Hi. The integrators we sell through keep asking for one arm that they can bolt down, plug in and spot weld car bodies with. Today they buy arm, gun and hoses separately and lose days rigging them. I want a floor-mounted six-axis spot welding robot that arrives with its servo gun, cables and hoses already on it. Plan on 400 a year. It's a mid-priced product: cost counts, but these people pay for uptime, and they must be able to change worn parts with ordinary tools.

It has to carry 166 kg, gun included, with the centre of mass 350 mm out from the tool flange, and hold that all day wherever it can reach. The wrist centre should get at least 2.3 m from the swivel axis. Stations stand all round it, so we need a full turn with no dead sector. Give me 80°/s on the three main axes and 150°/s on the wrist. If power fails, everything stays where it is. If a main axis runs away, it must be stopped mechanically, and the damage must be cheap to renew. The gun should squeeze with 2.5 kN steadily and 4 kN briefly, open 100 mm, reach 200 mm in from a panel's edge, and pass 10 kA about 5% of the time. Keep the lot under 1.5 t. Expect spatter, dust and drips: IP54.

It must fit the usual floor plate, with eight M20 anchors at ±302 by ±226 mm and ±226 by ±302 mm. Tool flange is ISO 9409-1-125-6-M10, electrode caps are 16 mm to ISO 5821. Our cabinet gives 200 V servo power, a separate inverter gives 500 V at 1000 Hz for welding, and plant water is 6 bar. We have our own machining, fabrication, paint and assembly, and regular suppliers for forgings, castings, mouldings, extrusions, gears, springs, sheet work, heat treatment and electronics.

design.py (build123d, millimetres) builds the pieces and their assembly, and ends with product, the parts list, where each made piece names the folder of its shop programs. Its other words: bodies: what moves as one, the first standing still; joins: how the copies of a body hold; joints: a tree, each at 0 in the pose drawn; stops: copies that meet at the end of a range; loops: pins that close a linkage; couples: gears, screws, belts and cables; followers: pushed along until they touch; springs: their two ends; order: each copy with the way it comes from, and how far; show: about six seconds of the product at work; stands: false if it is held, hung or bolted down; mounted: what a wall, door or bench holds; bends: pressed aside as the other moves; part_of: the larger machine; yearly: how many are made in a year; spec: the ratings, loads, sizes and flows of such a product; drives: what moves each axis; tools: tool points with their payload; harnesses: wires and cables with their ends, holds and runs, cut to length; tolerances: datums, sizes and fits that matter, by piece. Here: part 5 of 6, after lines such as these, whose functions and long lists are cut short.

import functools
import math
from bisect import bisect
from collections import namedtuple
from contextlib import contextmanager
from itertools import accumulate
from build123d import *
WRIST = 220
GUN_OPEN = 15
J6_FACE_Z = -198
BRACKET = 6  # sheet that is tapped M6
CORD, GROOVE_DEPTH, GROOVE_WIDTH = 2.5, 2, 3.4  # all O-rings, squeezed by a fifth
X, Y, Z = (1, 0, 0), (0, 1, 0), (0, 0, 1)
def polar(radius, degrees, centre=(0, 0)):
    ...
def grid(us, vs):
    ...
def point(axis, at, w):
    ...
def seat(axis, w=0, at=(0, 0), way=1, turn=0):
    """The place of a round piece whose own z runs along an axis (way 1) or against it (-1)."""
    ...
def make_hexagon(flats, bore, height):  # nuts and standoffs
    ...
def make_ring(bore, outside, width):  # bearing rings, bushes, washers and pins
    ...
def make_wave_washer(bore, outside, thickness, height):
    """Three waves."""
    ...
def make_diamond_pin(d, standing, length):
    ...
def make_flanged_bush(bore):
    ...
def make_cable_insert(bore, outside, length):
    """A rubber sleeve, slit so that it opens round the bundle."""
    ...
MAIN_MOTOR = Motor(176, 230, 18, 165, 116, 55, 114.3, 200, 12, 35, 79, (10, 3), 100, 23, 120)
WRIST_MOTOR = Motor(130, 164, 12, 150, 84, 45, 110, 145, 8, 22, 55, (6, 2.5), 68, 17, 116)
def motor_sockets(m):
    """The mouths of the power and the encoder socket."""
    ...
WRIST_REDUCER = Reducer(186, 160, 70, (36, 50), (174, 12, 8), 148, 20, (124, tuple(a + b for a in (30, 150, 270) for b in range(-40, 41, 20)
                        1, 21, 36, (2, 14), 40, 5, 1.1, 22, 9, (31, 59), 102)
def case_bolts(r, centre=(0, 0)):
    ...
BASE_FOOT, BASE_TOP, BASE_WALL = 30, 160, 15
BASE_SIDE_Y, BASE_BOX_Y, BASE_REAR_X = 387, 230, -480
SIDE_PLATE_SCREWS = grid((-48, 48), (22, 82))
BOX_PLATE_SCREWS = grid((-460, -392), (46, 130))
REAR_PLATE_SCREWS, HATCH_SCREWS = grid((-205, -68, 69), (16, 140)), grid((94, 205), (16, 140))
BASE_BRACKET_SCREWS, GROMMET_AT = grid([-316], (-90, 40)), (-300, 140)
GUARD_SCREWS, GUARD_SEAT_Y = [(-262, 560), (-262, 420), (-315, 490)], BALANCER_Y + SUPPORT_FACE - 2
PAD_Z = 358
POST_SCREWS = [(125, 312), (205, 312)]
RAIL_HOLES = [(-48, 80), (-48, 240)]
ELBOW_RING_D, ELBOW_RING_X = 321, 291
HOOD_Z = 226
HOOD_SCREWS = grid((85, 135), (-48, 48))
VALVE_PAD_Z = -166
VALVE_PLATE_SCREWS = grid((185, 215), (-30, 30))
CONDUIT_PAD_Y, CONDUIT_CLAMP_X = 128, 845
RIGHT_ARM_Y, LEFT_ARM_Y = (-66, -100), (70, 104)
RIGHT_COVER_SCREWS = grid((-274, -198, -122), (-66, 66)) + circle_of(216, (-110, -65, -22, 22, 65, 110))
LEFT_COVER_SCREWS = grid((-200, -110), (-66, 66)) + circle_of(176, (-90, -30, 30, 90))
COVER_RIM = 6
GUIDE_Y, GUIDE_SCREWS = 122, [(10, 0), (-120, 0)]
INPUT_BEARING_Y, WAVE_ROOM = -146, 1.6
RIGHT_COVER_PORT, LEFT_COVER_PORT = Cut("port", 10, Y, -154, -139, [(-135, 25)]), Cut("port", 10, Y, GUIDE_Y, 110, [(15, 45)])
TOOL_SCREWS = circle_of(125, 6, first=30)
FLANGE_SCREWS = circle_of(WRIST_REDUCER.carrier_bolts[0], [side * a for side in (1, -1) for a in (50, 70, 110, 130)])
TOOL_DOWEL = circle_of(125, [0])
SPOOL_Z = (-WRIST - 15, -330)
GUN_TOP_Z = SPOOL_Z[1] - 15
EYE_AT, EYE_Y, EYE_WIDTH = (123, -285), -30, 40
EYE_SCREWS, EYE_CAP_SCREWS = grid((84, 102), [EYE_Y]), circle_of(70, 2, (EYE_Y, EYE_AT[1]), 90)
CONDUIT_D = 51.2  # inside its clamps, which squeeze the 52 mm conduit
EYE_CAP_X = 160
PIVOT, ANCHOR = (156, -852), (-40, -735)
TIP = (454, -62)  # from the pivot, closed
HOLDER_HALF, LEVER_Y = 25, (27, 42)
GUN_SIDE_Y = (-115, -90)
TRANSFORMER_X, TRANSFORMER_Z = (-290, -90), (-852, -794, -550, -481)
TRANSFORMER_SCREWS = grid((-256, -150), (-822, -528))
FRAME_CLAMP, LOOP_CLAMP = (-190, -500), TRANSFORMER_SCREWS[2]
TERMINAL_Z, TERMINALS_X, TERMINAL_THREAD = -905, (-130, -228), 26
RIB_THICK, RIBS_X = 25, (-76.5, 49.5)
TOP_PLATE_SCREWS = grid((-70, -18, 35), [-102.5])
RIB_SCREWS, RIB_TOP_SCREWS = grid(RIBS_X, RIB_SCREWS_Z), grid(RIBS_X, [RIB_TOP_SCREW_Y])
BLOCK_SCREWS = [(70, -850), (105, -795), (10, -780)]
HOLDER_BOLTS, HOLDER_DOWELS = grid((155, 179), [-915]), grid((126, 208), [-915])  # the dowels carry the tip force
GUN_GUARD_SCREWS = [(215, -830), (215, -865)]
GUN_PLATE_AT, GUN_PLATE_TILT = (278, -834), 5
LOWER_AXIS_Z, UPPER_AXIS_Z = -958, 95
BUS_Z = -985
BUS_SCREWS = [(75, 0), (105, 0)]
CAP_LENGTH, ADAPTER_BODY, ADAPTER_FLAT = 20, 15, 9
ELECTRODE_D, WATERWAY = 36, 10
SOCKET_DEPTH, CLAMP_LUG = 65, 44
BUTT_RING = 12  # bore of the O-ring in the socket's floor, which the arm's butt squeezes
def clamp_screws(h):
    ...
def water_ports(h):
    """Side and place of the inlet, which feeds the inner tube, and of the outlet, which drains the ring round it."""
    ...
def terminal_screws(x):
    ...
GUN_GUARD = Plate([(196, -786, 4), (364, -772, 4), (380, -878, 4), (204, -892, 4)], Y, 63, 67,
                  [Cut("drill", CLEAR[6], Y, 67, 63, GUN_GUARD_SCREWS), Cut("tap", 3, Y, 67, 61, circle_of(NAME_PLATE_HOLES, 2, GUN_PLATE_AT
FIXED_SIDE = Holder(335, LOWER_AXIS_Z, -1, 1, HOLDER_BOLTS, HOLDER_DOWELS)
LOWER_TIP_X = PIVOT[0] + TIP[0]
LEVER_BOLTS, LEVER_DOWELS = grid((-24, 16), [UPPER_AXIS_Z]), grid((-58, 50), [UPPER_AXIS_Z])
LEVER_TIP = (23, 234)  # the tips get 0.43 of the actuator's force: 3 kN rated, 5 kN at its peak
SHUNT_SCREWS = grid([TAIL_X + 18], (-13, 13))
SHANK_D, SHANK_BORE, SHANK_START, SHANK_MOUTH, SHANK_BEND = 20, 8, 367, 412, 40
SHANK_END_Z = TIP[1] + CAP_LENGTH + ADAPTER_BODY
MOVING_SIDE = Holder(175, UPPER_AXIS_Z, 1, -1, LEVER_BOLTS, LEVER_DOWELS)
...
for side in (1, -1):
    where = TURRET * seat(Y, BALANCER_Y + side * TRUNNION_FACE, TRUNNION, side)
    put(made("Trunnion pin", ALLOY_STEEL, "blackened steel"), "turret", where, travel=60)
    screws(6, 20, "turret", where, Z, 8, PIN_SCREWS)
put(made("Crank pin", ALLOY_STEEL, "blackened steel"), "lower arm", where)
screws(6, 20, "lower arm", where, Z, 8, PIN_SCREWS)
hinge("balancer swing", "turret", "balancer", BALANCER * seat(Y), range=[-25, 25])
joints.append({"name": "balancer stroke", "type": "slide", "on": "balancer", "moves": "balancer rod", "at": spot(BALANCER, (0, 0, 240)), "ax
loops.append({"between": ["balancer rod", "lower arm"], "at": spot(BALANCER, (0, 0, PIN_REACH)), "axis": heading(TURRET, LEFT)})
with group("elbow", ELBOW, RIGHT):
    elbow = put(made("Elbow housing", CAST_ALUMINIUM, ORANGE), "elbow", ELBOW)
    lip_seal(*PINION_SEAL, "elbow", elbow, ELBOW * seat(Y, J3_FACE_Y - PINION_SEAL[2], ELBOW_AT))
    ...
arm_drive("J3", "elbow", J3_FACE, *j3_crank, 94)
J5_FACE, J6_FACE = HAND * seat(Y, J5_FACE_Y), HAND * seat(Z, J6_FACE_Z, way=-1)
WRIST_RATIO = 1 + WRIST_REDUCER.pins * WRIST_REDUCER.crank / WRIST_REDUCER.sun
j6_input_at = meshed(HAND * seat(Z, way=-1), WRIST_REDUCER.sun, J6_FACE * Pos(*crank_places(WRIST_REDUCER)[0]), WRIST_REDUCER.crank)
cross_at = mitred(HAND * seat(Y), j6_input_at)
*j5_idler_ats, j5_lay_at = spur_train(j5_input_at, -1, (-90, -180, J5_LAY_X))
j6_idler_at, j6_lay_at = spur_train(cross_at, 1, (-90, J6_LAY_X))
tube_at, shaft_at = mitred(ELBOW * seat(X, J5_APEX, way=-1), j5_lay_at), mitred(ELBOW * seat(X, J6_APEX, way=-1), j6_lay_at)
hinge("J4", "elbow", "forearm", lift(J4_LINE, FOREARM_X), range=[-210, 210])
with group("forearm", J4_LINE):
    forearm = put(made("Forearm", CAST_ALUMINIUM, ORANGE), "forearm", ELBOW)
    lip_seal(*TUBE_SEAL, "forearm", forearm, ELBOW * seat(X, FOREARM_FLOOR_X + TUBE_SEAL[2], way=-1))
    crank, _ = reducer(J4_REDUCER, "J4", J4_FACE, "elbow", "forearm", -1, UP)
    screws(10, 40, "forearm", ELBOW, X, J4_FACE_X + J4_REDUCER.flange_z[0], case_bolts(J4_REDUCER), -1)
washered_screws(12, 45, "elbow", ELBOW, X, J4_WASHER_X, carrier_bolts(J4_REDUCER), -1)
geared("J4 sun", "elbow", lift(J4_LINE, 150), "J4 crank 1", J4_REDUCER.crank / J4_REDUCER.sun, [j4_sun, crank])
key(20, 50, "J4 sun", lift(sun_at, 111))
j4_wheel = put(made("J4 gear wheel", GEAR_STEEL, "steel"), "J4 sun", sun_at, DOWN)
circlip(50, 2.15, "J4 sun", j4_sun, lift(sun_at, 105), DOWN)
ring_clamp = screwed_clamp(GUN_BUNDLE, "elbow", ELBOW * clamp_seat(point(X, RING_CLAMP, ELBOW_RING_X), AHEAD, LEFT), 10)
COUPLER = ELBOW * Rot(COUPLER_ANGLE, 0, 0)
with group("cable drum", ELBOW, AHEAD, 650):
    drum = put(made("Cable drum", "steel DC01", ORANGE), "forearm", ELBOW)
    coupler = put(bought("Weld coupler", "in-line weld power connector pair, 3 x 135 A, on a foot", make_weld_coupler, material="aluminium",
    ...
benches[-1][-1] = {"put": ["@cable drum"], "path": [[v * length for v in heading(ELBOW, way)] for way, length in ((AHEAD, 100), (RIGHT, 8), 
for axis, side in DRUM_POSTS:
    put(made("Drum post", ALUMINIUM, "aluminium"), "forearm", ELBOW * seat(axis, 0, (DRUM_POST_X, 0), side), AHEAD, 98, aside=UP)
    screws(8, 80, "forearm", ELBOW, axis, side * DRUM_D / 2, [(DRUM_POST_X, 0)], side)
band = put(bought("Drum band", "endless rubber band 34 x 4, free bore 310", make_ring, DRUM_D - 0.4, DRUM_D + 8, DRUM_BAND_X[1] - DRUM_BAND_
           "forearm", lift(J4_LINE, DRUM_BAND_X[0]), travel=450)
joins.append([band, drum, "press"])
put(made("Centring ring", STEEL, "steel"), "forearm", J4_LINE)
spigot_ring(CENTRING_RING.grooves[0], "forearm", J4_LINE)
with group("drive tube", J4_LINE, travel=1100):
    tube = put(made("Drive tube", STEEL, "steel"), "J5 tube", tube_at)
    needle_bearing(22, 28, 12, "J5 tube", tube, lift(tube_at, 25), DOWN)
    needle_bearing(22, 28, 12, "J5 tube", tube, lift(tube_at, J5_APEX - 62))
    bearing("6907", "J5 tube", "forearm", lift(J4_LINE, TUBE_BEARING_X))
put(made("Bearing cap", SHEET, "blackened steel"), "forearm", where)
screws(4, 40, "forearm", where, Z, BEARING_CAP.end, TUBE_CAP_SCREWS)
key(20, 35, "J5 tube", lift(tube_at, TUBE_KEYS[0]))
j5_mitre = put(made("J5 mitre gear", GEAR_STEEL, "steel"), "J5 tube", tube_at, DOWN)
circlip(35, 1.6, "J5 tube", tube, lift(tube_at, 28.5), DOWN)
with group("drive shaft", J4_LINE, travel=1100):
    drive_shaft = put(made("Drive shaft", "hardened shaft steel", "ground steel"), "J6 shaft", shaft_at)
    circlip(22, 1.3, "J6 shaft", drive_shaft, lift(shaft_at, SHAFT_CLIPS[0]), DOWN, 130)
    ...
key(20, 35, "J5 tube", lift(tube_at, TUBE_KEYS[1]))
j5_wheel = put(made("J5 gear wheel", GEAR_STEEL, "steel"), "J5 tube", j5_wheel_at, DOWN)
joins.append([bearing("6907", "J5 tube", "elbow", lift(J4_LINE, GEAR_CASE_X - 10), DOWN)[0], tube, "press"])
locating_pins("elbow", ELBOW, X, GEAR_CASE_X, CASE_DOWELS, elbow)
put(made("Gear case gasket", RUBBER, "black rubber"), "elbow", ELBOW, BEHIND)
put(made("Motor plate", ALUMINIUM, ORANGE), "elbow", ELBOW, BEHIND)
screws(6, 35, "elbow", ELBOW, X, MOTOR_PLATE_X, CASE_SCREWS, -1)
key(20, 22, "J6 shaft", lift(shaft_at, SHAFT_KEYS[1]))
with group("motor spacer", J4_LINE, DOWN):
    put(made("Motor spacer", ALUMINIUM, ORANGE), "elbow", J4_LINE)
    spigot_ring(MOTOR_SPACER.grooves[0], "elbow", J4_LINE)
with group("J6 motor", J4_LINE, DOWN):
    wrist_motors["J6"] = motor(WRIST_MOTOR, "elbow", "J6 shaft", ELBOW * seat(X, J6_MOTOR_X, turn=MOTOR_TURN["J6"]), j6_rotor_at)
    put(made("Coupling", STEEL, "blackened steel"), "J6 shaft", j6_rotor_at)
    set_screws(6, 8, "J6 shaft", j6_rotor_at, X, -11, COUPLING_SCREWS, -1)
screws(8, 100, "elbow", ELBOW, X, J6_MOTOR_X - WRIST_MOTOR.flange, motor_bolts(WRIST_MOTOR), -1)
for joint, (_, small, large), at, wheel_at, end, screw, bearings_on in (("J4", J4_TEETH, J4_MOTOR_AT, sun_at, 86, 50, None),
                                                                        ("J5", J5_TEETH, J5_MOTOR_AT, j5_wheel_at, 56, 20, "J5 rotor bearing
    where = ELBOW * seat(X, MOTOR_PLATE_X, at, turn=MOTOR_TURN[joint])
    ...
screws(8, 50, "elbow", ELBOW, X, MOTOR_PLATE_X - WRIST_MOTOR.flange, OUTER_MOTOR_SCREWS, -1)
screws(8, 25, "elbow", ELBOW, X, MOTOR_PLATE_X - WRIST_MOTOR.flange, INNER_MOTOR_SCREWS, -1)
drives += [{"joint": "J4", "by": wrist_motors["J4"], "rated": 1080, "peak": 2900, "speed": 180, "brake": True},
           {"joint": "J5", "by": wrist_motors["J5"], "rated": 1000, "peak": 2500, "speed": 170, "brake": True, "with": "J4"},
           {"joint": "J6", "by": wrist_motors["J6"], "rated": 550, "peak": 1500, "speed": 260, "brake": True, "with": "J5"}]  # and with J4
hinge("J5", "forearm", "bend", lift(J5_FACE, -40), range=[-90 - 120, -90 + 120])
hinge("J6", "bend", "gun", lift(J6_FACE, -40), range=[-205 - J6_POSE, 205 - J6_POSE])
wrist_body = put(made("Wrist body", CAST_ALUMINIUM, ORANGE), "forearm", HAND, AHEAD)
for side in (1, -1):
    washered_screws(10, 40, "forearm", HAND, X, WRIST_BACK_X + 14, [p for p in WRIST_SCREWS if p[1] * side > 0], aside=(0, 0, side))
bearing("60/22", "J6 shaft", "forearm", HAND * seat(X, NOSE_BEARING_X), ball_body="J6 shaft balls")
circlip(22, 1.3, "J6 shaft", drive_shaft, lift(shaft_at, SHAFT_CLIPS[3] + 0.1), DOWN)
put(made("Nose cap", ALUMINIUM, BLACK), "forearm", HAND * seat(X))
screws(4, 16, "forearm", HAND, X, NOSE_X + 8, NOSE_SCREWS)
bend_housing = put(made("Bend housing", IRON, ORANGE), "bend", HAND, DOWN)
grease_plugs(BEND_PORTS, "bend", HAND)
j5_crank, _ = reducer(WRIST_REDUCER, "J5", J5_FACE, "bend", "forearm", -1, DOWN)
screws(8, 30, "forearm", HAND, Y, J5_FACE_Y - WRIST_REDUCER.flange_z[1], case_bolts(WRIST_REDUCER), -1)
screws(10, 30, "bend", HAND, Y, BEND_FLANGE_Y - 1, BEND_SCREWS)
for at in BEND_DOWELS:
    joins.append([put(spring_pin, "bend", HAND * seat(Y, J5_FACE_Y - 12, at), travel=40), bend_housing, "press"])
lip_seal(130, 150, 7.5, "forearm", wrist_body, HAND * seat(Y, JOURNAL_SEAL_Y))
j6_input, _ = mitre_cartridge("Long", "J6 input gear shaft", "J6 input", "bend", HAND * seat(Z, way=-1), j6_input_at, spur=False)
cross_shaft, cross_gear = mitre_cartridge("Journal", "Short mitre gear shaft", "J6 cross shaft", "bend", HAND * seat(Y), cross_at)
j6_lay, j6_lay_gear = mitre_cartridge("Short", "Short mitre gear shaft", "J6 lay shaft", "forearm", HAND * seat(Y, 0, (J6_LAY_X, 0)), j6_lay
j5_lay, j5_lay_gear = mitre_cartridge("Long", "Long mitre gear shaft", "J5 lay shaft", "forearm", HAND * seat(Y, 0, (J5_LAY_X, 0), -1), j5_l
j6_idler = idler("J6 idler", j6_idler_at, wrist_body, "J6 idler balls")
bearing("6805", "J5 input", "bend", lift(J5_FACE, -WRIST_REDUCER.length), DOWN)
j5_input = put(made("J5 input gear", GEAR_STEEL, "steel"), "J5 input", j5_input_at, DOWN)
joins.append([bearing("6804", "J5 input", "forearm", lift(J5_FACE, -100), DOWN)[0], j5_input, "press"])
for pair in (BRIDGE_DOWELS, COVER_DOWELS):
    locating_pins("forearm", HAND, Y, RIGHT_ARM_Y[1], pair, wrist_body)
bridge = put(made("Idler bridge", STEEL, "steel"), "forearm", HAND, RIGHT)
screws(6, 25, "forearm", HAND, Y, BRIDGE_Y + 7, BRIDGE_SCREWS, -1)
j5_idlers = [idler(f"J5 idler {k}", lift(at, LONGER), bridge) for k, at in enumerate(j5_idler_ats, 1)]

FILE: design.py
with group("right cover", HAND, RIGHT):  # grease keeps washer and gasket in their recesses
    put(made("Right wrist cover", CAST_ALUMINIUM, ORANGE), "forearm", HAND)
    put(bought("Wave washer", "wave spring washer 27.5 x 31.6 x 0.35 for a 32 mm bearing, 3 high free, 50 N at 1.6", make_wave_washer, 27.5, 31.6, 0.35, WAVE_ROOM + 0.2,
               material="spring steel", finish="blackened steel", flexible=True), "forearm", HAND * seat(Y, INPUT_BEARING_Y - WAVE_ROOM))
    put(made("Right cover gasket", RUBBER, "black rubber"), "forearm", HAND, LEFT)
screws(5, 16, "forearm", HAND, Y, RIGHT_ARM_Y[1] - COVER_RIM, RIGHT_COVER_SCREWS, -1)
grease_plugs([RIGHT_COVER_PORT], "forearm", HAND)
put(made("Left cover gasket", RUBBER, "black rubber"), "forearm", HAND, LEFT)
put(made("Left wrist cover", CAST_ALUMINIUM, ORANGE), "forearm", HAND, LEFT)
screws(5, 16, "forearm", HAND, Y, LEFT_ARM_Y[1] + COVER_RIM, LEFT_COVER_SCREWS)
grease_plugs([LEFT_COVER_PORT], "forearm", HAND)
j6_crank, _ = reducer(WRIST_REDUCER, "J6", J6_FACE, "gun", "bend", -1, UP)
screws(8, 25, "bend", HAND, Z, J6_FACE_Z + WRIST_REDUCER.flange_z[0], case_bolts(WRIST_REDUCER), -1)
flange = put(made("Tool flange", STEEL, "blackened steel"), "gun", HAND, DOWN)
screws(10, 25, "gun", HAND, Z, 11 - WRIST, FLANGE_SCREWS, -1)

geared("J5 input", "forearm", lift(J5_FACE, -90), "J5", WRIST_RATIO, [j5_input, j5_crank])
geared("J5 idler 1", "forearm", lift(j5_idler_ats[0], 128), "J5 input", 1, [j5_idlers[0], j5_input])
geared("J5 idler 2", "forearm", lift(j5_idler_ats[1], 128), "J5 idler 1", -1, j5_idlers[::-1])
geared("J5 lay shaft", "forearm", lift(j5_lay_at, 80), "J5 idler 2", -1, [j5_lay_gear, j5_idlers[1]])
geared("J5 tube", "forearm", lift(tube_at, 75), "J5 lay shaft", -1, [j5_mitre, j5_lay])
geared("J6 input", "bend", lift(j6_input_at, 80), "J6", WRIST_RATIO, [j6_input, j6_crank])
geared("J6 cross shaft", "bend", lift(cross_at, 62), "J6 input", -1, [cross_shaft, j6_input])
for body, rolling, where, driver, first_driver, pair in (("J6 idler", "J6 idler balls", lift(j6_idler_at, 92), "J6 cross shaft", "J5", [j6_idler, cross_gear]),
                                                         ("J6 lay shaft", "J6 lay balls", lift(j6_lay_at, 62), "J6 idler", "J6 idler balls", [j6_lay_gear, j6_idler]),
                                                         ("J6 shaft", "J6 shaft balls", lift(shaft_at, -50), "J6 lay shaft", "J6 lay balls", [j6_mitre, j6_lay])):
    geared(rolling, "forearm", where, first_driver, -1, pair)
    geared(body, rolling, where, driver, -1, pair)

# ---------------------------------------------------------------- spool and gun
CAP = bought("Electrode cap", "electrode cap 16 x 20, CuCrZr, ISO 5821", make_electrode_cap, material=HARD_COPPER, finish="copper")
fittings = {}


def fitting(port, body, where, travel=400, hose=10):
    piece = bought(f"Hose fitting {hose}", f"push-in fitting M10 for {hose} mm hose, with thread sealant", make_hose_fitting, hose, material="brass", finish="nickel",
                   threads=threads(10, Z, 0, -8, male=True))
    fittings[port] = put(piece, body, where, travel=travel), where


def holder_fittings(name, body, frame, h, holder):
    o_ring(BUTT_RING, body, frame * seat(X, h.mouth - SOCKET_DEPTH - GROOVE_DEPTH / 2, (0, h.axis_z)))
    for at in h.bolts:
        put(made("Insulating sleeve", LAMINATE, "brown plastic"), body, frame * seat(Y, 0, at))
    for at in h.dowels:
        joins.append([put(made("Dowel bush", LAMINATE, "brown plastic"), body, frame * seat(Y, 0, at)), holder, "press"])
    for side, at in water_ports(h):
        fitting(f"{name} holder {'left' if side > 0 else 'right'}", body, frame * seat(Y, side * HOLDER_HALF, at, side))


def gun_dowels(length, body, frame, y, h, seat_in):
    piece = bought(f"Dowel 20x{length}", f"hardened dowel pin ISO 8734 20 m6 x {length}", make_ring, 0, 20.02, length, material="bearing steel", finish="ground steel")
    joins.extend([put(piece, body, frame * seat(Y, y, at)), seat_in, "press"] for at in h.dowels)


def electrode_cap(body, where, adapter):
    cap = put(CAP, body, lift(where, ADAPTER_BODY), travel=40)
    joins.append([cap, adapter, "press"])
    return cap


def contact_screws(length, body, frame, z, at):
    """M10 from below through copper, at 20 kN: a thick washer keeps the pressure to 50 MPa, and a conical one, pressed flat, keeps the force up as the joint heats and beds."""
    for name, what, material, outside, thick in (("Thick washer M10", "thick washer DIN 7349 10.5 x 25 x 4", STEEL, 25, 4),
                                                 ("Conical washer M10", "conical spring washer DIN 6796 10.5 x 23 x 2.5, 3.2 high free", "spring steel", 23, 2.5)):
        piece = bought(name, what, make_ring, 10.5, outside, thick, material=material, finish="zinc steel")
        step([place(piece, body, frame * seat(Z, z, p, -1)) for p in at], frame, DOWN, 20)
        z -= thick
    screws(10, length, body, frame, Z, z, at, -1)


LOWER_TIP, UPPER_TIP = HAND * Pos(LOWER_TIP_X, 0, LOWER_AXIS_Z + ADAPTER_FLAT), JAW * seat(Z, SHANK_END_Z, (TIP[0], 0), -1)

with group("gun", HAND, DOWN):
    put(made("Gun side plate", ALUMINIUM, "aluminium"), "gun", HAND)
    for x in RIBS_X:
        put(made("Gun rib", ALUMINIUM, "aluminium"), "gun", HAND * Pos(x, 0, 0), LEFT)
    screws(10, 30, "gun", HAND, Y, GUN_SIDE_Y[0] + 11, RIB_SCREWS, -1)
    put(made("Gun top plate", ALUMINIUM, "aluminium"), "gun", HAND)
    screws(10, 35, "gun", HAND, Z, GUN_TOP_Z - 11, TOP_PLATE_SCREWS + RIB_TOP_SCREWS)
    pivot_block = put(made("Pivot block", ALUMINIUM, "aluminium"), "gun", HAND, LEFT)
    gun_dowels(120, "gun", HAND, -62, FIXED_SIDE, pivot_block)
    TRANSFORMER = "water-cooled weld transformer with rectifier and thermostat, 1000 Hz, 100 kVA"

    def end_threads(low, high):
        return [*[t for side in (1, -1) for t in threads(10, Y, side * 90, side * 66, [p for p in TRANSFORMER_SCREWS if low < p[1] < high])],
                *threads(10, X, TRANSFORMER_X[0], TRANSFORMER_X[0] + 14, [p for p in TRANSFORMER_PORTS if low < p[1] < high])]
    terminal = bought("Transformer terminal", TRANSFORMER, make_transformer_terminal, material=COPPER, finish=BRONZE, grams=2100,
                      threads=threads(10, Z, TERMINAL_Z, TERMINAL_Z + TERMINAL_THREAD, terminal_screws(0)) + threads(10, Y, 45, -45, [(0, -870)]))
    step([place(bought("Transformer core", TRANSFORMER, make_transformer_core, material="steel", finish="#e08a3c paint", grams=27000), "gun", HAND),
          place(bought("Transformer head", TRANSFORMER, make_transformer_head, material="aluminium", finish="#e9e7e2 paint", grams=3200,
                       threads=end_threads(*TRANSFORMER_Z[2:]) + threads(50, X, WELD_SOCKET[0], WELD_SOCKET[0] - 20, [WELD_SOCKET[1:]], True, 1.5)), "gun", HAND),
          place(bought("Transformer foot", TRANSFORMER, make_transformer_foot, material="aluminium", finish="#e9e7e2 paint", grams=2600, threads=end_threads(*TRANSFORMER_Z[:2])), "gun", HAND),
          *[place(terminal, "gun", HAND * Pos(x, 0, 0)) for x in TERMINALS_X]], HAND, LEFT)
    screws(10, 45, "gun", HAND, Y, GUN_SIDE_Y[0], TRANSFORMER_SCREWS + BLOCK_SCREWS, -1)
    screws(10, 16, "gun", HAND, Y, 90, [at for at in TRANSFORMER_SCREWS if at != LOOP_CLAMP])
    loop_clamp = cable_clamp(WELD_LOOP, "gun", HAND * clamp_seat(point(Y, LOOP_CLAMP, 90), LEFT, UP), screw=10)
    screws(10, 16, "gun", HAND, Y, 92, [LOOP_CLAMP])
    with group("fixed gun arm", HAND, LEFT):
        lower_holder = put(made("Lower holder", COPPER, BRONZE), "gun", HAND)
        holder_fittings("lower", "gun", HAND, FIXED_SIDE, lower_holder)
        where = HAND * seat(X, 0, (0, LOWER_AXIS_Z), turn=90)
        with group("lower electrode", where):
            electrode_arm = put(made("Lower electrode arm", HARD_COPPER, BRONZE), "gun", where)
            with group("lower tip", LOWER_TIP):
                adapter = put(made("Cap adapter", HARD_COPPER, BRONZE), "gun", LOWER_TIP)
                riser = put(made("Water riser", "brass C360", "brass"), "gun", lift(LOWER_TIP, -ADAPTER_FLAT), DOWN)
            inlet_x = water_ports(FIXED_SIDE)[0][1][0]
            water_tube = put(bought("Lower water tube", "brass tube 5 x 4, cut to length", make_ring, 4, 5.06, LOWER_TIP_X - 1 - inlet_x, material="brass", finish="brass"),
                             "gun", lift(where, inlet_x), DOWN)
            plug = put(bought("Arm plug", "brass plug 9.9 x 6", make_ring, 0, WATERWAY - 0.1, 6, material="brass", finish="brass"), "gun", lift(where, 618))
        screws(10, 45, "gun", HAND, Y, HOLDER_HALF, clamp_screws(FIXED_SIDE))
        joins += [[plug, electrode_arm, "solder"], [adapter, electrode_arm, "solder"], [electrode_arm, lower_holder, "clamp"],
                  [riser, adapter, "press"], [water_tube, riser, "press"], [water_tube, lower_holder, "press"]]
        lower_cap = electrode_cap("gun", LOWER_TIP, adapter)
        for y, way in ((-LEVER_Y[0], RIGHT), (HOLDER_HALF, LEFT)):
            put(made("Fixed insulator", LAMINATE, "brown plastic"), "gun", HAND * Pos(0, y, 0), way)
    with group("moving gun arm", HAND, LEFT):
        def lever(name, y, side):
            with group(name, JAW, LEFT):
                copy = put(made(name, "aluminium 7075-T6", "aluminium"), "gun arm", JAW * Pos(0, y, 0))
                for bore, at in ((25, (0, 0)), (20, LEVER_TIP)):
                    bush = bought(f"Lever bush {bore}", f"flanged bush ISO 3547 {bore} x {bore + 3} x 16.5, PTFE lined", make_flanged_bush, bore, material="bronze", finish="bronze")
                    joins.append([put(bush, "gun arm", JAW * seat(Y, side * LEVER_Y[1], at, side)), copy, "press"])
            return copy
        gun_dowels(80, "gun arm", JAW, -40, MOVING_SIDE, lever("Right lever", -LEVER_Y[1], -1))
        put(made("Lever insulator", LAMINATE, "brown plastic"), "gun arm", JAW * Pos(0, -LEVER_Y[0], 0), LEFT)
        upper_holder = put(made("Upper holder", COPPER, BRONZE), "gun arm", JAW, LEFT)
        holder_fittings("upper", "gun arm", JAW, MOVING_SIDE, upper_holder)
        put("Lever insulator", "gun arm", JAW * Pos(0, HOLDER_HALF, 0), LEFT)
        SERVO_ACTUATOR = "roller screw servo actuator 200 V 1.5 kW, 11.6 kN peak, stroke 70, with brake and absolute encoder"
        actuator = [place(bought("Gun actuator case", SERVO_ACTUATOR, make_actuator_case, material="aluminium", finish=BLACK, grams=11000), "actuator", ACTUATOR),
                    place(bought("Gun actuator rod", SERVO_ACTUATOR, make_actuator_rod, material="steel", finish="blackened steel", grams=1300), "actuator rod", ACTUATOR)]
        step(actuator, HAND, LEFT)
        lever("Left lever", LEVER_Y[0], 1)
        screws(10, 80, "gun arm", JAW, Y, LEVER_Y[1], LEVER_BOLTS)
        where = JAW * seat(X, 0, (0, UPPER_AXIS_Z))
        with group("upper electrode", where):
            electrode_arm = put(made("Upper electrode arm", HARD_COPPER, BRONZE), "gun arm", where)
            shank = put(made("Upper shank", HARD_COPPER, BRONZE), "gun arm", JAW, AHEAD)
            adapter = put("Cap adapter", "gun arm", UPPER_TIP, travel=40)
        screws(10, 45, "gun arm", JAW, Y, HOLDER_HALF, clamp_screws(MOVING_SIDE))
        water_tube = place(bought("Upper water tube", "PTFE tube 5 x 4, cut to length", bent_tube, 5.1, 4, water_ports(MOVING_SIDE)[0][1], (TIP[0], TIP[1] + 14), SHANK_BEND,
                                  material="PTFE", finish="white plastic", flexible=True), "gun arm", JAW)
        benches[-1].append({"put": [water_tube], "in_place": "threaded"})
        joins += [[shank, electrode_arm, "press"], [adapter, shank, "solder"], [electrode_arm, upper_holder, "clamp"], [water_tube, upper_holder, "press"]]
        upper_cap = electrode_cap("gun arm", UPPER_TIP, adapter)
        put(made("Anchor stud", ALLOY_STEEL, "blackened steel"), "gun", HAND * seat(Y, 0, ANCHOR), DOWN)
        shunt = [place(bought(name, "laminated copper shunt 48 x 12", maker, material=COPPER, finish="#e6c3b0 metal", **more), body, where)
                 for name, maker, more, body, where in (("Shunt", make_shunt, {"flexible": True}, "gun", HAND), ("Shunt lug", make_shunt_lug, {}, "gun arm", JAW))]
        step(shunt, HAND, LEFT, 5)
        contact_screws(40, "gun arm", JAW, 60, SHUNT_SCREWS)
    put(bought("Washer M10", "large washer ISO 7093 M10", make_ring, 10.5, 30, 2.5, material="steel", finish="zinc steel"), "gun", HAND * seat(Y, 12.2, ANCHOR))
    screws(10, 100, "gun", HAND, Y, 14.7, [ANCHOR])
    put(made("Pivot cheek", ALUMINIUM, "aluminium"), "gun", HAND, LEFT)
    put(made("Pivot pin", ALLOY_STEEL, "blackened steel"), "gun", HAND * seat(Y, 0, PIVOT))
    screws(10, 160, "gun", HAND, Y, 71, [PIVOT])
    screws(10, 120, "gun", HAND, Y, 63, HOLDER_BOLTS)
    contact_screws(40, "gun", HAND, TERMINAL_Z - 12, terminal_screws(TERMINALS_X[0]))
    put(made("Bus bar", COPPER, BRONZE), "gun", HAND, DOWN)
    contact_screws(45, "gun", HAND, BUS_Z - 20, BUS_SCREWS)
    contact_screws(130, "gun", HAND, BUS_Z - 20, terminal_screws(TERMINALS_X[1]))
    put(made("Gun guard", SHEET, "#3c3f42 paint"), "gun", HAND, LEFT)
    screws(6, 14, "gun", HAND, Y, 67, GUN_GUARD_SCREWS)
    name_plate("gun", HAND * seat(Y, GUN_GUARD.end, GUN_PLATE_AT, turn=-GUN_PLATE_TILT))
    for (name, x), (hand, side) in grid(zip(("front", "rear"), TERMINALS_X), (("left", 1), ("right", -1))):
        fitting(f"{name} terminal {hand}", "gun", HAND * seat(Y, side * 45, (x, -870), side), travel=12, hose=10 if side > 0 else 12)
    for k, at in enumerate(TRANSFORMER_PORTS, 1):
        fitting(f"transformer {k}", "gun", HAND * seat(X, TRANSFORMER_X[0], at, -1), hose=12)
    frame_clamp = screwed_clamp(CONDUIT_BUNDLE, "gun", HAND * clamp_seat(point(Y, FRAME_CLAMP, GUN_SIDE_Y[0]), RIGHT, UP), 10)
    with group("spool", HAND):
        spool_core = put(made("Spool core", ALUMINIUM, BLACK), "gun", HAND)
        pin = bought("Diamond pin 10x40", "diamond locating pin 10 x 40, hardened", make_diamond_pin, 10, 24, 40, material="steel", finish="ground steel")
        for z, way in zip(SPOOL_Z, (1, -1)):
            joins.append([put(pin, "gun", HAND * seat(Z, z + way * 24, TOOL_DOWEL[0], -way), DOWN), spool_core, "press"])
        put(made("Spool cheek", ALUMINIUM, GREY), "gun", lift(HAND, GUN_TOP_Z), DOWN)
        put(made("Spool eye", ALUMINIUM, GREY), "gun", HAND)
        screws(6, 25, "gun", HAND, Z, GUN_TOP_Z, EYE_SCREWS, -1)
        put("Spool cheek", "gun", lift(HAND, SPOOL_Z[0]))
        screws(6, 25, "gun", HAND, Z, -WRIST, EYE_SCREWS[1:])
washered_screws(10, 160, "gun", HAND, Z, GUN_TOP_Z - 17, TOOL_SCREWS, -1, aside=LEFT)
WELD_PLUG_AT = HAND * seat(X, WELD_SOCKET[0] - 14, WELD_SOCKET[1:])
weld_plug = put(bought("Weld plug", "weld power plug M40, 3 x 135 A", make_weld_plug, material="aluminium", finish=BLACK, grams=450,
                       threads=threads(50, Z, 0, 14, pitch=1.5)), "gun", WELD_PLUG_AT, travel=30, aside=AHEAD)
hinge("gun pivot", "gun", "gun arm", JAW * seat(Y), range=[0, GUN_OPEN])
hinge("actuator swing", "gun arm", "actuator", ACTUATOR * seat(Y), range=[-12, 2])
joints.append({"name": "gun", "type": "slide", "on": "actuator", "moves": "actuator rod", "at": spot(ACTUATOR), "axis": heading(ACTUATOR, DOWN), "range": [0, ACTUATOR_STROKE]})
loops.append({"between": ["actuator rod", "gun"], "at": spot(HAND, point(Y, ANCHOR, 0)), "axis": heading(HAND, LEFT)})
stops.append({"joint": "gun", "at": ACTUATOR_STROKE, "between": [upper_cap, lower_cap]})
drives.append({"joint": "gun", "by": actuator, "rated": 7000, "peak": 11600, "speed": 150, "brake": True})


# ---------------------------------------------------------------- dress pack and plates
INSERT_LENGTH, INSERT_SQUEEZE = 60, 0.8


def cable_insert(bundle, inside, length, body, where):
    """It fills a strap, so that the strap grips the cables and not only their loose cover"""
    outside = inside + INSERT_SQUEEZE
    piece = bought(f"Cable insert {outside:.0f}x{bundle}", f"slit rubber insert for cable clamps, EPDM 70 Shore A, {outside:.0f} x {bundle} x {length}", make_cable_insert, bundle, outside, length,
                   material="rubber EPDM", finish="black rubber")
    return {"by": put(piece, body, where, LEFT, 80), "at": spot(where), "along": heading(where)}


def fit_strap(name, foot, hold, body, where, finish=BLACK, thread=BRACKET):
    joins.append([hold["by"], put(made(name, SHEET, finish), body, where, LEFT, 80), "clamp"])
    screws(6, 2 + thread, body, where, Y, 2, grid((-foot, foot), [0]))


def bundle_strap(bundle, body, where):
    """Gives a hold for the wiring."""
    hold = cable_insert(bundle, JACKET_D, INSERT_LENGTH, body, where * Pos(0, JACKET_D / 2))
    fit_strap("Bundle strap", STRAP_FOOT, hold, body, where)
    return hold


put(made("Cable post", SHEET, BLACK), "turret", TURRET, LEFT)
screws(8, 16, "turret", TURRET, Z, PAD_Z + BRACKET, POST_SCREWS)
post_strap = bundle_strap(WRIST_BUNDLE, "turret", TURRET * Pos(POST_X, POST_Y, POST_STRAP_Z) * Rot(0, POST_TILT, 0))
step([place(made("Guard spacer", ALUMINIUM, BLACK), "turret", TURRET * seat(Y, 0, at)) for at in GUARD_SCREWS], TURRET, LEFT)
with group("cable guard", TURRET, LEFT):
    put(made("Cable guard", SHEET, BLACK), "turret", TURRET)
    guard_strap = bundle_strap(GUN_BUNDLE, "turret", TURRET * Pos(*point(Y, GUARD_STRAP_AT, GUARD_Y)) * Rot(0, 90, 180))
screws(8, 110, "turret", TURRET, Y, GUARD_Y + BRACKET, GUARD_SCREWS)
put(made("Cable rail", SHEET, BLACK), "lower arm", RAIL, LEFT)
screws(10, 20, "lower arm", RAIL, Y, 0, RAIL_HOLES)
motor_straps, weld_straps = ([bundle_strap(bundle, "lower arm", RAIL * Pos(x, 0, z)) for x, z in row] for bundle, row in ((WRIST_BUNDLE, MOTOR_STRAPS), (GUN_BUNDLE, WELD_STRAPS)))
put(made("Elbow hood", SHEET, ORANGE), "elbow", ELBOW)
screws(8, 20, "elbow", ELBOW, Z, HOOD_Z + BRACKET, HOOD_SCREWS)
hood_clamp = screwed_clamp(WRIST_BUNDLE, "elbow", ELBOW * clamp_seat(HOOD_CLAMP, RIGHT, UP))
for name, thick, holes in (("Switch arm", 10, SWITCH_ARM_SCREWS), ("Strap plate", BRACKET, STRAP_PLATE_SCREWS)):
    put(made(name, SHEET, ORANGE), "elbow", ELBOW)
    screws(6, thick + BRACKET, "elbow", ELBOW, Y, HOOD_SIDE_Y + thick, holes)
elbow_straps = [bundle_strap(bundle, "elbow", ELBOW * STRAP_FACE * Pos(*point(Y, at, 0)) * Rot(0, 90 - ELBOW_STRAP_DIP, 0)) for bundle, at in zip((WRIST_BUNDLE, GUN_BUNDLE), ELBOW_STRAPS)]
flow_switch = put(bought("Flow switch", "cooling water flow switch 24 V, push-in ports, M12 socket", make_flow_switch, material="aluminium", finish=GREY, grams=600,
                         threads=threads(6, Y, HOOD_SIDE_Y, HOOD_SIDE_Y - 14, FLOW_SWITCH_SCREWS)), "elbow", ELBOW)
screws(6, 20, "elbow", ELBOW, Y, SWITCH_ARM.end, FLOW_SWITCH_SCREWS)

with group("valve plate", ELBOW, DOWN):
    put(made("Valve plate", SHEET, ORANGE), "elbow", ELBOW)
    screws(6, 10, "elbow", ELBOW, Y, VALVE_SIDE_Y + 1.5, VALVE_SCREWS)
    step([place(NUT_M6, "elbow", ELBOW * seat(Y, VALVE_SIDE_Y - 1.5, at, -1)) for at in VALVE_SCREWS], ELBOW, RIGHT, 20, DOWN)
screws(8, 16, "elbow", ELBOW, Z, VALVE_PAD_Z - 3, VALVE_PLATE_SCREWS, -1, aside=AHEAD)
# At each end of the conduit, one half of the clamp's width grips the conduit, and the other an insert round the bare bundle
CONDUIT_CLAMP_AT, CONDUIT_GRIP = ELBOW * Pos(CONDUIT_CLAMP_X, CONDUIT_PAD_Y, 0) * Rot(0, 90, 0), EYE_WIDTH // 2
conduit_clamp = cable_insert(CONDUIT_BUNDLE, CONDUIT_D, CONDUIT_GRIP, "forearm", CONDUIT_CLAMP_AT * Pos(0, CONDUIT_D / 2, -CONDUIT_GRIP / 2))
fit_strap("Conduit clamp", CONDUIT_FOOT, conduit_clamp, "forearm", CONDUIT_CLAMP_AT, "zinc steel", 10)
spool_eye = cable_insert(CONDUIT_BUNDLE, CONDUIT_D, CONDUIT_GRIP, "gun", HAND * Plane(point(Y, EYE_AT, EYE_Y - CONDUIT_GRIP / 2), Z, Y).location)
joins.append([spool_eye["by"], put(made("Eye cap", ALUMINIUM, GREY), "gun", HAND, AHEAD, 80), "clamp"])
screws(6, 50, "gun", HAND, X, EYE_CAP_X, EYE_CAP_SCREWS)
for name in ("Wear plate", "Conduit guide"):
    put(made(name, SHEET, BLACK), "forearm", HAND, LEFT)
screws(6, 16, "forearm", HAND, Y, GUIDE_Y + 8, GUIDE_SCREWS)
for side in (1, -1):
    for name, y, at, holes in (("Side plate", BASE_SIDE_Y, (0, 52), SIDE_PLATE_SCREWS), ("Box plate", BASE_BOX_Y, (-426, 88), BOX_PLATE_SCREWS)):
        put(made(name, SHEET, "#45464a paint"), "base", TURRET * seat(Y, side * y, at, side))
        screws(6, 12, "base", TURRET, Y, side * (y + 3), holes, side)
PANEL_AT = TURRET * seat(X, BASE_REAR_X - 3)
BOARD = PANEL_AT * Pos(*BOARD_AT, 18)
SOCKET_NAMES = {"arm": ("Arm power socket", "heavy-duty rectangular socket 10B, 12 contacts for 6 mm2, 40 A 830 V"),
                "wrist": ("Wrist power socket", "heavy-duty rectangular socket 10B, 24 contacts for 2.5 mm2, 16 A 400 V"),
                "encoder": ("Encoder socket", "circular panel socket M23, 19 signal contacts"), "gun signals": ("Gun signal socket", "circular panel socket M23, 17 signal contacts"),
                "gun power": ("Gun power socket", "circular panel socket M23, 6 power contacts, 28 A 630 V"), "weld": ("Weld socket", "circular panel socket M40, 3 weld contacts, 135 A 690 V")}
with group("connector plate", TURRET, BEHIND):
    rear_plate = put(made("Rear plate", SHEET, "#45464a paint"), "base", PANEL_AT)
    sockets = {}
    for use, (at, size) in PANEL.items():
        name, what = SOCKET_NAMES.get(use, ("Water union", "bulkhead union M20 for 12 mm hose"))
        sockets[use] = put(bought(name, what, make_panel_socket, size, material="brass", finish="nickel", grams=5 * size,
                                  threads=threads(size, Z, 0, PANEL_SOCKET, male=True, pitch=1.5)), "base", PANEL_AT * Pos(*at), DOWN)
        put(bought(f"Panel nut M{size}", f"panel nut M{size} x 1.5", make_hexagon, size + 6, size, 5, material="brass", finish="nickel",
                   threads=threads(size, Z, 0, 5, pitch=1.5)), "base", PANEL_AT * Pos(*at, 3))
    for use, at in POWER_SOCKETS.items():
        where = PANEL_AT * Pos(*at)
        sockets[use] = put(bought(*SOCKET_NAMES[use], make_power_socket, material="aluminium", finish=GREY, grams=260), "base", where, DOWN)
        screws(4, 12, "base", where, Z, -4, POWER_SOCKET_SCREWS, -1)
        step([place(bought("Nut M4", "ISO4032 M4", make_hexagon, 7, 4, 3.2, finish="blackened steel"), "base", where * Pos(*p, 3)) for p in POWER_SOCKET_SCREWS], where)
screws(6, 12, "base", TURRET, X, BASE_REAR_X - 3, REAR_PLATE_SCREWS, -1)
with group("battery hatch", TURRET, BEHIND):  # it comes out with board and cells on the slack of their leads
    put(made("Battery hatch", SHEET, "#45464a paint"), "base", PANEL_AT)
    standoff = bought("Standoff", "hexagon standoff M3 x 15", make_hexagon, 5.5, 3, 15, material="brass", finish="nickel", threads=threads(3, Z, 0, 15))
    step([place(standoff, "base", BOARD * Pos(*at, -15)) for at in BOARD_SCREWS], BOARD)
    screws(3, 8, "base", BOARD, Z, -18, BOARD_SCREWS, -1)
    board = put(made("Junction board", "FR4", "green plastic"), "base", BOARD)
    screws(3, 8, "base", BOARD, Z, 1.6, BOARD_SCREWS)
screws(6, 12, "base", TURRET, X, BASE_REAR_X - 3, HATCH_SCREWS, -1)

# ================================================================ wiring
# The controller, with all drivers and the stop circuit, and the weld inverter stand in cabinets of their own. They reach the base's sockets:
#   arm power:   3 x 200 V from the servo amplifiers of J1 to J3, 20 A, 60 A peak
#   wrist power: the same for J4 to J6, 9 A, 27 A peak, and 24 V 1 A from each of the six brake outputs
#   encoder:     5 V 0.8 A and a data pair for each encoder, 24 V and an input for the zone switch, all by way of the junction board
#   gun power:   3 x 200 V 7 A from the seventh amplifier, and its brake
#   gun signals: the seventh encoder, 24 V and an input each for the flow switch and the transformer's thermostat, either of which blocks welding
#   weld:        500 V 1000 Hz from the inverter, 70 A thermal
# The stop button drops the cabinet's contactors and the brakes' 24 V, so that all seven brakes close.
ZONE_NETS, FLOW_NETS, THERMOSTAT_NETS = ["+24V", "0V", "ZONE"], ["+24V_GUN", "0V_GUN", "FLOW"], ["+24V_GUN", "0V_GUN", "HOT"]
# Each encoder's screen runs unbroken from its plug to the panel socket, and so to the cabinet's screen bar. The board's screws also bond it to the earthed base.
PANEL_NETS = ["+5V_IN", "GND", *(f"SD{k}{line}" for k in range(1, 7) for line in "AB"), *ZONE_NETS, "GND", "SCREEN"]
GUN_ENCODER_NETS = ["+5V_GUN", "GND_GUN", "SD7A", "SD7B", "VBAT_GUN", "GND_GUN", "SCREEN_GUN"]
POWER_COLOURS, SIGNAL_COLOURS = ["black", "brown", "grey", "green-yellow", "red", "blue"], ["brown", "blue", "black", "white", "pink", "grey"]
SLEEVE, CONDUIT = "white sleeve", "sleeve 52"  # the wrist's conduit is corrugated
JACKET = "white sleeve 61"
CUFF = INSERT_LENGTH // 2 + 2
CONTACTS = {"M23 6": {"mm2": 6, "amps": 30}, "M40 3": {"mm2": 35, "amps": 135}, "heavy-duty 12": {"mm2": 6, "amps": 40}, "heavy-duty 24": {"mm2": 2.5, "amps": 16}}
PINK, GREEN = "pink", "turquoise"
WELD_CORES = (("WELD_U", "black", 70), ("WELD_V", "black", 70), ("PE", "green-yellow", 0))


def encoder_nets(k):
    return ["+5V", "GND", f"SD{k}A", f"SD{k}B", "VBAT", "GND", "SCREEN"]


def power_nets(k):
    return [f"U{k}", f"V{k}", f"W{k}", "PE", f"BRAKE{k}", "BRAKE_0V"]


def lead(frame, *points):
    return [spot(frame, p) for p in points]


def wire_end(on, by, frame, at, out, angled=None, **more):
    return {"on": on, "by": by, "at": spot(frame, at), "out": heading(frame, out), **({"exit": angled} if angled else {}), **CONTACTS.get(by, {}), **more}


def panel_end(use, by):
    at = (*(POWER_SOCKETS.get(use) or PANEL[use][0]), PANEL_SOCKET)
    return wire_end(sockets[use], by, PANEL_AT, at, UP) if by == "fitting" else wire_end(rear_plate, by, PANEL_AT, at, UP, drawn=sockets[use], fitted_in_place=True)


def breakout(frame, at, along):
    return {"at": spot(frame, at), "along": heading(frame, along)}


def cable(kind, start, finish, nets, colours, amps, first_pin, pins):
    return {"kind": kind, "from": start, "to": finish,
            "cores": [[net, str(first_pin + k), str(pin), colour, load] for k, (net, pin, colour, load) in enumerate(zip(nets, pins, colours, amps))]}


def motor_wires(k):
    """Loose fine-stranded cores, which bear the twist of J1 as a jacketed cable would not."""
    socket, first, size, amps = ("arm panel", 4 * k - 3, 6, 20) if k <= 3 else ("wrist panel", 4 * k - 15, 1.5, 9) if k <= 6 else ("gun power panel", 1, 1.5, 7)
    brake = [f"wrist panel.{11 + 2 * k + n}" if k <= 6 else f"{socket}.{5 + n}" for n in range(2)]
    cores = zip(power_nets(k), [f"{socket}.{first + n}" for n in range(4)] + brake, [size] * 4 + [0.75] * 2, POWER_COLOURS, [amps] * 3 + [0, 1, 1])
    return [[net, start, f"power {k}.{pin}", f"{mm2} mm2 {colour} flex 600 V", load] for pin, (net, start, mm2, colour, load) in enumerate(cores, 1)]


def switch_cable(start, finish, nets, first_pin=1):
    return cable("3x0.25 robot cable", start, finish, nets, SIGNAL_COLOURS, [0.13] * 3, first_pin, (1, 3, 4))


def encoder_cable(start, finish, nets):
    """Three twisted pairs, of which the supply's is heavier, and the screen's drain wire."""
    colours = [*(f"{colour} 0.25 mm2" for colour in SIGNAL_COLOURS[:2]), *SIGNAL_COLOURS[2:], "clear"]
    return {**cable("7x0.14 screened robot cable, twisted pairs", start, finish, nets, colours, [0.13] * 6 + [0], 1, (*range(1, 7), 8)), "d": 5.6}


def weld_wires(start, finish):
    """Loose fine-stranded cores, which bear 420 degrees of twist a metre."""
    return [[net, f"{start}.{pin}", f"{finish}.{pin}", f"25 mm2 {colour} flex 600 V", amps] for pin, (net, colour, amps) in enumerate(WELD_CORES, 1)]


def weld_cables(start, finish):
    """Three sheathed single cores, which bend more easily than one cable, and bear spatter."""
    return [{**cable("1x35 robot cable", start, finish, [net], [colour], [amps], pin, [pin]), "d": 14} for pin, (net, colour, amps) in enumerate(WELD_CORES, 1)]


def hose(start, finish, colour, size=12):
    return {"kind": f"{colour} PU hose {size}x{size - 3}", "d": size, "from": start, "to": finish}


def covered(cover, *via):
    return {"via": list(via), "cover": cover}


def strapped(name, hold):
    """The hold in a strap, and the places on both sides of it where the lengths of jacket end."""
    return {name: hold, **{f"{name} {side}": breakout(Pos(Vector(hold["along"]) * way * CUFF), hold["at"], hold["along"]) for side, way in (("in", -1), ("out", 1))}}


def through_straps(*names):
    return [[f"{name} in", CUFF, name, CUFF, f"{name} out"] for name in names]


# ---------------------------------------------------------------- the six motors
motor_ends = {}
for k, m, number, exits in ((1, MAIN_MOTOR, 1, (UP, UP)), (2, MAIN_MOTOR, 2, (None, None)), (3, MAIN_MOTOR, 3, (BEHIND, BEHIND)),
                            (4, WRIST_MOTOR, 2, (AHEAD, RIGHT)), (5, WRIST_MOTOR, 3, (AHEAD, UP)), (6, WRIST_MOTOR, 1, (RIGHT, RIGHT))):
    name = f"{MOTOR_NAMES[m][0]} frame"
    for use, plug, at, way in zip(("power", "encoder"), (f"M{m.socket} 6", "M12 8"), motor_sockets(m), exits):
        motor_ends[f"{use} {k}"] = wire_end(f"{name}-{number}", plug, places[name][number - 1], at, Y, way and heading(TURRET, way), keyed="by its branch's length")
arm_harness = {
    "name": "Motors",
    "ends": {"arm panel": panel_end("arm", "heavy-duty 12"), "wrist panel": panel_end("wrist", "heavy-duty 24"), **motor_ends,
             **{f"board {k}": {"board": board, "ref": f"J{k}", "keyed": "numbered sleeve"} for k in range(1, 7)}},
    "holds": {"fan": breakout(TURRET, (-345, 75, 70), (1, -0.5, -0.2)), "base": base_clamps[0], "turret": turret_clamp,
              "jacket": breakout(TURRET, (-28, 118, 505), (-0.3, 1, -0.8)), **strapped("post", post_strap),
              **strapped("rail 1", motor_straps[0]), **strapped("rail 2", motor_straps[1]), **strapped("rail 3", motor_straps[2]), **strapped("elbow", elbow_straps[0]), "hood": hood_clamp,
              "J1": breakout(TURRET, (-60, -85, 680), (-1, -1, 0.3)), "J2": breakout(TURRET, (132, -220, 490), (0.1, -0.1, -1)),
              "J3 and J6": breakout(ELBOW, (-240, -200, -20), DOWN)},
    "runs": [*[[f"board {k}", 250, *lead(TURRET, (-385, 150, 20 + 4 * k), (-400, 105, 30 + 3 * k)), "fan"] for k in range(1, 7)], covered("tape", "fan", 100, "base"),
             covered("tape", "arm panel", 205, "base"), covered("tape", "wrist panel", 215, "base"),
             covered(SLEEVE, "base", 815, *lead(TURRET, (-130, 65, 34), (-15, 70, 36), (22, 20, 80), (24, 0, 160), (24, 0, 330)), "turret"),
             covered("sleeve", "turret", 220, *lead(TURRET, (15, -15, 620)), "J1"), covered("sleeve", "J1", 230, *lead(TURRET, (-135, -155, 645)), "power 1"), ["J1", 145, "encoder 1"],
             covered("conduit 26", "turret", 455, *lead(TURRET, (38, -25, 630), (80, -105, 670), (118, -190, 595)), "J2"),
             covered("sleeve", "J2", 262, "power 2"), ["J2", 300, "encoder 2"],
             covered("white braid", "turret", 255, *lead(TURRET, (0, 40, 615), (-22, 85, 570)), "jacket"),
             covered(JACKET, "jacket", 408, *lead(TURRET, (-50, 195, 455), (-30, 272, 420), (50, 302, 405), (125, 303, 435)), "post in"),
             *through_straps("post", "rail 1", "rail 2", "rail 3", "elbow"),
             covered(JACKET, "post out", 560, *lead(SHOULDER, (-70, 350, 0), (-25, 405, 170)), "rail 1 in"),
             covered(JACKET, "rail 1 out", 101, "rail 2 in"), covered(JACKET, "rail 2 out", 86, "rail 3 in"),
             covered(JACKET, "rail 3 out", 900, *lead(SHOULDER, (-135, 378, 810), (-180, 395, 980), (-175, 385, 1170), (-100, 330, 1340)), "elbow in"),
             covered(SLEEVE, "elbow out", 425, *lead(ELBOW, (135, 135, 118), (186, 75, 160), (200, -10, 178), (190, -80, 195)), "hood"),
             covered("sleeve", "hood", 240, "power 4"), ["hood", 395, *lead(ELBOW, (-20, -190, 160), (-90, -235, 115)), "encoder 4"],
             covered("sleeve", "hood", 220, "power 5"), ["hood", 310, *lead(ELBOW, (-70, -92, 225)), "encoder 5"],
             covered("sleeve", "hood", 550, *lead(ELBOW, (-90, -165, 205), (-215, -200, 120)), "J3 and J6"),
             covered("sleeve", "J3 and J6", 250, "power 3"), covered("sleeve", "J3 and J6", 232, "power 6"), ["J3 and J6", 255, "encoder 3"], ["J3 and J6", 220, "encoder 6"]],
    "wires": [core for k in range(1, 7) for core in motor_wires(k)],
    "cables": [encoder_cable(f"board {k}", f"encoder {k}", encoder_nets(k)) for k in range(1, 7)]}

# ---------------------------------------------------------------- the gun's power, signals and water
COIL_TURNS, COIL_R, COIL_X, COIL_PITCH = 4, 118, ELBOW_RING_X + 24, 84  # the slack for J4
drum_coil = [(COIL_X + COIL_PITCH * k / 8, *polar(COIL_R, 180 + 45 * k)) for k in range(1, 8 * COIL_TURNS)]


def hose_end(port):
    copy, where = fittings[port]
    return wire_end(copy, "fitting", where, (0, 0, FITTING_HEIGHT), UP)


gun_harness = {
    "name": "Dress pack",
    "ends": {"weld panel": panel_end("weld", "M40 3"), "gun power panel": panel_end("gun power", "M23 6"), "gun panel": panel_end("gun signals", "M23 17"),
             **{use: panel_end(use, "fitting") for use in WATER_UNIONS},
             **{use: wire_end(flow_switch, by, ELBOW, (FLOW_SWITCH_X, *at), AHEAD) for (use, by), at in zip((("flow in", "fitting"), ("flow out", "fitting"), ("flow", "M12 4")), FLOW_PORTS)},
             "coupler in": wire_end(coupler, "mould", COUPLER, (COUPLER_X[0], COUPLER_R, 0), BEHIND),  # the pair's two cable glands
             "coupler out": wire_end(coupler, "mould", COUPLER, (COUPLER_X[1], COUPLER_R, 0), AHEAD),
             "transformer": wire_end("Transformer head-1", "M40 3", WELD_PLUG_AT, (0, 0, WELD_PLUG), UP, drawn=weld_plug, fitted_in_place=True),
             "gun encoder": wire_end(actuator[0], "M12 8", ACTUATOR, ACTUATOR_SOCKETS[0], RIGHT), "power 7": wire_end(actuator[0], "M17 6", ACTUATOR, ACTUATOR_SOCKETS[1], RIGHT),
             "thermostat": wire_end("Transformer head-1", "M12 4", HAND, THERMOSTAT_SOCKET, BEHIND),
             "feed": hose_end("transformer 1"), "return": hose_end("transformer 2"), "tips in": hose_end("rear terminal right"), "tips out": hose_end("front terminal right")},
    "holds": {"base": base_clamps[1], "platform": platform_clamp, **strapped("guard", guard_strap), **strapped("rail 1", weld_straps[0]), **strapped("rail 2", weld_straps[1]),
              **strapped("elbow", elbow_straps[1]), "branch": breakout(ELBOW, (205, 66, 190), (1, -0.9, -0.25)), "drum in": ring_clamp,
              "drum out": drum_clamps[0], "drum top": drum_clamps[1], "forearm": conduit_clamp,
              "eye": spool_eye, "frame": frame_clamp, "loop": loop_clamp},
    "runs": [*[[end, length, "base"] for end, length in (("weld panel", 240), ("gun panel", 215), *zip(WATER_UNIONS, (245, 225, 215, 210)))], covered("tape", "gun power panel", 220, "base"),
             covered(SLEEVE, "base", 1170, *lead(TURRET, (-150, -65, 34), (-50, -22, 60), (-20, 0, 160), (-20, 0, 400), (-25, 2, 520), (-75, 5, 585), (-135, 15, 520), (-165, 70, 410)), "platform"),
             covered(SLEEVE, "platform", 570, *lead(TURRET, (-350, 235, 385), (-440, 330, 470), (-450, 370, 590)), "guard in"),
             *through_straps("guard", "rail 1", "rail 2", "elbow"),
             covered(JACKET, "guard out", 935, *lead(TURRET, (-215, 390, 620), (-118, 410, 555), (-15, 420, 530), (70, 410, 620)), "rail 1 in"),
             covered(JACKET, "rail 1 out", 309, "rail 2 in"),
             covered(JACKET, "rail 2 out", 1060, *lead(SHOULDER, (-275, 385, 830), (-280, 410, 1060), (-210, 385, 1300), (-60, 290, 1470)), "elbow in"),
             covered(SLEEVE, "elbow out", 107, "branch"),
             *[["branch", length, *lead(ELBOW, (135, 175, 235), (40, 165, 255), (-120, 90, 228)), end] for end, length in (("flow in", 570), ("flow out", 580), ("flow", 570))],
             covered("sleeve", "branch", 318, *lead(ELBOW, (248, 25, 172), (279, -22, 145), (298, -72, 104), (309, -116, 50)), "drum in"),
             covered("sleeve", "drum in", 3000, *lead(ELBOW, *drum_coil), "drum out"),
             covered("ties", "drum out", 675, *lead(ELBOW, (705, -85, -90), (745, 10, -140), (745, 130, -150), (705, 205, -90), (745, 175, -25)), "forearm"),
             ["drum out", 610, *lead(ELBOW, (715, -135, -65), (785, -170, -15), (740, -175, 75), (650, -135, 125)), "drum top"],
             ["drum top", 400, *lead(ELBOW, (500, 20, 185), (475, 130, 130), (490, 188, 45)), "coupler in"],
             ["coupler out", 143, "forearm"],
             covered(CONDUIT, "forearm", 1180, *lead(HAND, (-220, 165, 0), (-135, 175, -10), (-70, 175, -45), (-55, 175, -110), (-100, 170, -200), (-190, 150, -280), (-130, 200, -330),
                                                     (31, 140, -295), (110, 70, -285)), "eye"),
             ["eye", 405, *lead(HAND, (170, -150, -300), (270, -170, -380)), "gun encoder"], covered("sleeve", "eye", 420, *lead(HAND, (160, -170, -310), (240, -190, -410)), "power 7"),
             covered("sleeve", "eye", 560, *lead(HAND, (135, -130, -310), (100, -170, -400), (0, -145, -470)), "frame"),
             ["frame", 700, *lead(HAND, (-280, -120, -480), (-360, -20, -520), (-355, 85, -645), (-280, 108, -770)), "loop"],

             ["loop", 700, *lead(HAND, (18, 115, -728), (124, 125, -607), (160, 110, -509), (125, 55, -432)), "transformer"],
             *[["frame", 770, *lead(HAND, (-310, -125, -490), (-410, y - 60, -550), (-425, y, -670), (-400, y - 20, -790)), end] for end, y in (("feed", 20), ("return", 55))],
             ["frame", 730, *lead(HAND, (-310, -140, -490), (-395, -90, -590), (-385, -95, -770), (-280, -140, -870)), "tips in"],
             ["frame", 900, *lead(HAND, (-315, -150, -490), (-415, -105, -600), (-385, -130, -830), (-200, -165, -895)), "tips out"],
             ["frame", 340, *lead(HAND, (-320, -130, -455), (-400, -80, -425)), "thermostat"]],
    "wires": motor_wires(7) + weld_wires("weld panel", "coupler in"),
    "cables": [*weld_cables("coupler out", "transformer"),
               encoder_cable("gun panel", "gun encoder", GUN_ENCODER_NETS), switch_cable("gun panel", "flow", FLOW_NETS, 8), switch_cable("gun panel", "thermostat", THERMOSTAT_NETS, 11),
               hose("transformer feed", "feed", GREEN), hose("return", "transformer return", PINK),
               hose("tip feed", "tips in", GREEN), hose("tips out", "flow in", PINK), hose("flow out", "tip return", PINK)]}

# Two circuits lie in parallel. With 3 bar between feed and return, rectifier and transformer get 7 l/min;
# 4 l/min pass the rear terminal, both electrodes, the front terminal and the flow switch.
GUN_HOSES = [("rear terminal left", "lower holder left", GREEN, 630, [(-200, 115, -930), (-80, 100, -1020), (100, 100, -1010), (215, 95, -970)]),
             ("lower holder right", "upper holder right", GREEN, 285, [(252, -98, -900), (226, -98, -790)]),
             ("upper holder left", "front terminal left", GREEN, 590, [(170, 100, -735), (70, 125, -790), (40, 130, -930), (-70, 125, -930)])]
harnesses = [
    {"name": "Encoder socket", "ends": {"panel": panel_end("encoder", "M23 19"), "board": {"board": board, "ref": "J8"}},
     "runs": [["panel", 340, *lead(TURRET, (-385, -35, 124), (-365, 45, 122)), "board"]],
     "cables": [cable("19x0.25 screened cable, twisted pairs", "panel", "board", PANEL_NETS, [*SIGNAL_COLOURS * 3, "clear"], [0.8] * 2 + [0.1] * 16 + [0], 1, range(1, 20))]},
    {"name": "Zone switch", "ends": {"board": {"board": board, "ref": "J7"}, "switch": wire_end(zone_switch, "M12 4", TURRET, ZONE_SOCKET, BEHIND)},
     "holds": {"grommet": {"by": grommet, **breakout(TURRET, (*GROMMET_AT, BASE_TOP - BASE_WALL / 2), UP)}}, "runs": [["board", 330, "grommet", 230, "switch"]],
     "cables": [switch_cable("board", "switch", ZONE_NETS)]},
    arm_harness, gun_harness,
    *[{"name": f"Gun hose {k}", "ends": {"in": hose_end(start), "out": hose_end(finish)}, "runs": [["in", length, *lead(HAND, *points), "out"]], "cables": [hose("in", "out", colour, 10)]}
      for k, (start, finish, colour, length, points) in enumerate(GUN_HOSES, 1)]]

if __name__ == "__main__":
    assembly = Compound(children=[
        *copies("Base"),  # Base
        *copies("Grease plug"),  # Grease plug
        *copies("Earth washer"),  # Earth washer
        *copies("Earth screw M8x12"),  # Earth screw M8x12
        *copies("Cable tray"),  # Cable tray
        *copies("Screw M6x8"),  # Screw M6x8
        *copies("Base bracket"),  # Base bracket
        *copies("Cable clamp 32 M6"),  # Cable clamp 32 M6
        *copies("Cable clamp 36 M6"),  # Cable clamp 36 M6
        *copies("Screw M6x25"),  # Screw M6x25
        *copies("Grommet"),  # Grommet
        *copies("Floor screw"),  # Floor screw
        *copies("Lip seal 100x120"),  # Lip seal 100x120
        *copies("J1 reducer case"),  # J1 reducer case
        *copies("J1 reducer carrier"),  # J1 reducer carrier
        *copies("J1 reducer main bearing"),  # J1 reducer main bearing
        *copies("J1 reducer crank gear"),  # J1 reducer crank gear
        *copies("J1 reducer cycloid disc"),  # J1 reducer cycloid disc
        *copies("J1 reducer centre bearing"),  # J1 reducer centre bearing
        *copies("O-ring 396"),  # O-ring 396
        *copies("O-ring 331"),  # O-ring 331
        *copies("Screw M16x55"),  # Screw M16x55
        *copies("Stop block"),  # Stop block
        *copies("Screw M10x130"),  # Screw M10x130
        *copies("J1 buffer"),  # J1 buffer
        *copies("Zone switch"),  # Zone switch
        *copies("Screw M6x35"),  # Screw M6x35
        *copies("Centre gear"),  # Centre gear
        *copies("Bearing 6824 inner ring"),  # Bearing 6824 inner ring
        *copies("Bearing 6824 outer ring"),  # Bearing 6824 outer ring
        *copies("Bearing 6824 balls"),  # Bearing 6824 balls
        *copies("Turret"),  # Turret
        *copies("Stop pawl"),  # Stop pawl
        *copies("Shoulder screw"),  # Shoulder screw
        *copies("Blanking plug"),  # Blanking plug
        *copies("Name plate"),  # Name plate
        *copies("Screw M3x6"),  # Screw M3x6
        *copies("Zone dog"),  # Zone dog
        *copies("Screw M6x12"),  # Screw M6x12
        *copies("Screw M16x140"),  # Screw M16x140
        *copies("Screw M16x120"),  # Screw M16x120
        *copies("Cable tube"),  # Cable tube
        *copies("Bell mouth"),  # Bell mouth
        *copies("O-ring 96"),  # O-ring 96
        *copies("Screw M6x20"),  # Screw M6x20
        *copies("Turret bracket"),  # Turret bracket
        *copies("Main motor frame"),  # Main motor frame
        *copies("Main motor stator"),  # Main motor stator
        *copies("Main motor brake"),  # Main motor brake
        *copies("Main motor encoder"),  # Main motor encoder
        *copies("Main motor bearing"),  # Main motor bearing
        *copies("Main motor rotor"),  # Main motor rotor
        *copies("O-ring 120"),  # O-ring 120
        *copies("J1 pinion"),  # J1 pinion
        *copies("End washer"),  # End washer
        *copies("Screw M8x35"),  # Screw M8x35
        *copies("Screw M12x40"),  # Screw M12x40
        *copies("Lip seal 50x72"),  # Lip seal 50x72
        *copies("J2 stop pin"),  # J2 stop pin
        *copies("Screw M8x80"),  # Screw M8x80
        *copies("J2 buffer"),  # J2 buffer
        *copies("Lower arm"),  # Lower arm
        *copies("J3 stop pin"),  # J3 stop pin
        *copies("Screw M8x90"),  # Screw M8x90
        *copies("J3 buffer"),  # J3 buffer
        *copies("Arm reducer case"),  # Arm reducer case
        *copies("Arm reducer carrier"),  # Arm reducer carrier
        *copies("Arm reducer main bearing"),  # Arm reducer main bearing
        *copies("Arm reducer crank gear"),  # Arm reducer crank gear
        *copies("Arm reducer cycloid disc"),  # Arm reducer cycloid disc
        *copies("O-ring 280"),  # O-ring 280
        *copies("O-ring 102"),  # O-ring 102
        *copies("Screw M12x55"),  # Screw M12x55
        *copies("Core cap"),  # Core cap
        *copies("Screw M5x10"),  # Screw M5x10
        *copies("Screw M16x65"),  # Screw M16x65
        *copies("Arm pinion"),  # Arm pinion
        *copies("Sealing washer"),  # Sealing washer
        *copies("Screw M8x120"),  # Screw M8x120
        *copies("Screw M12x45"),  # Screw M12x45
        *copies("Balancer barrel"),  # Balancer barrel
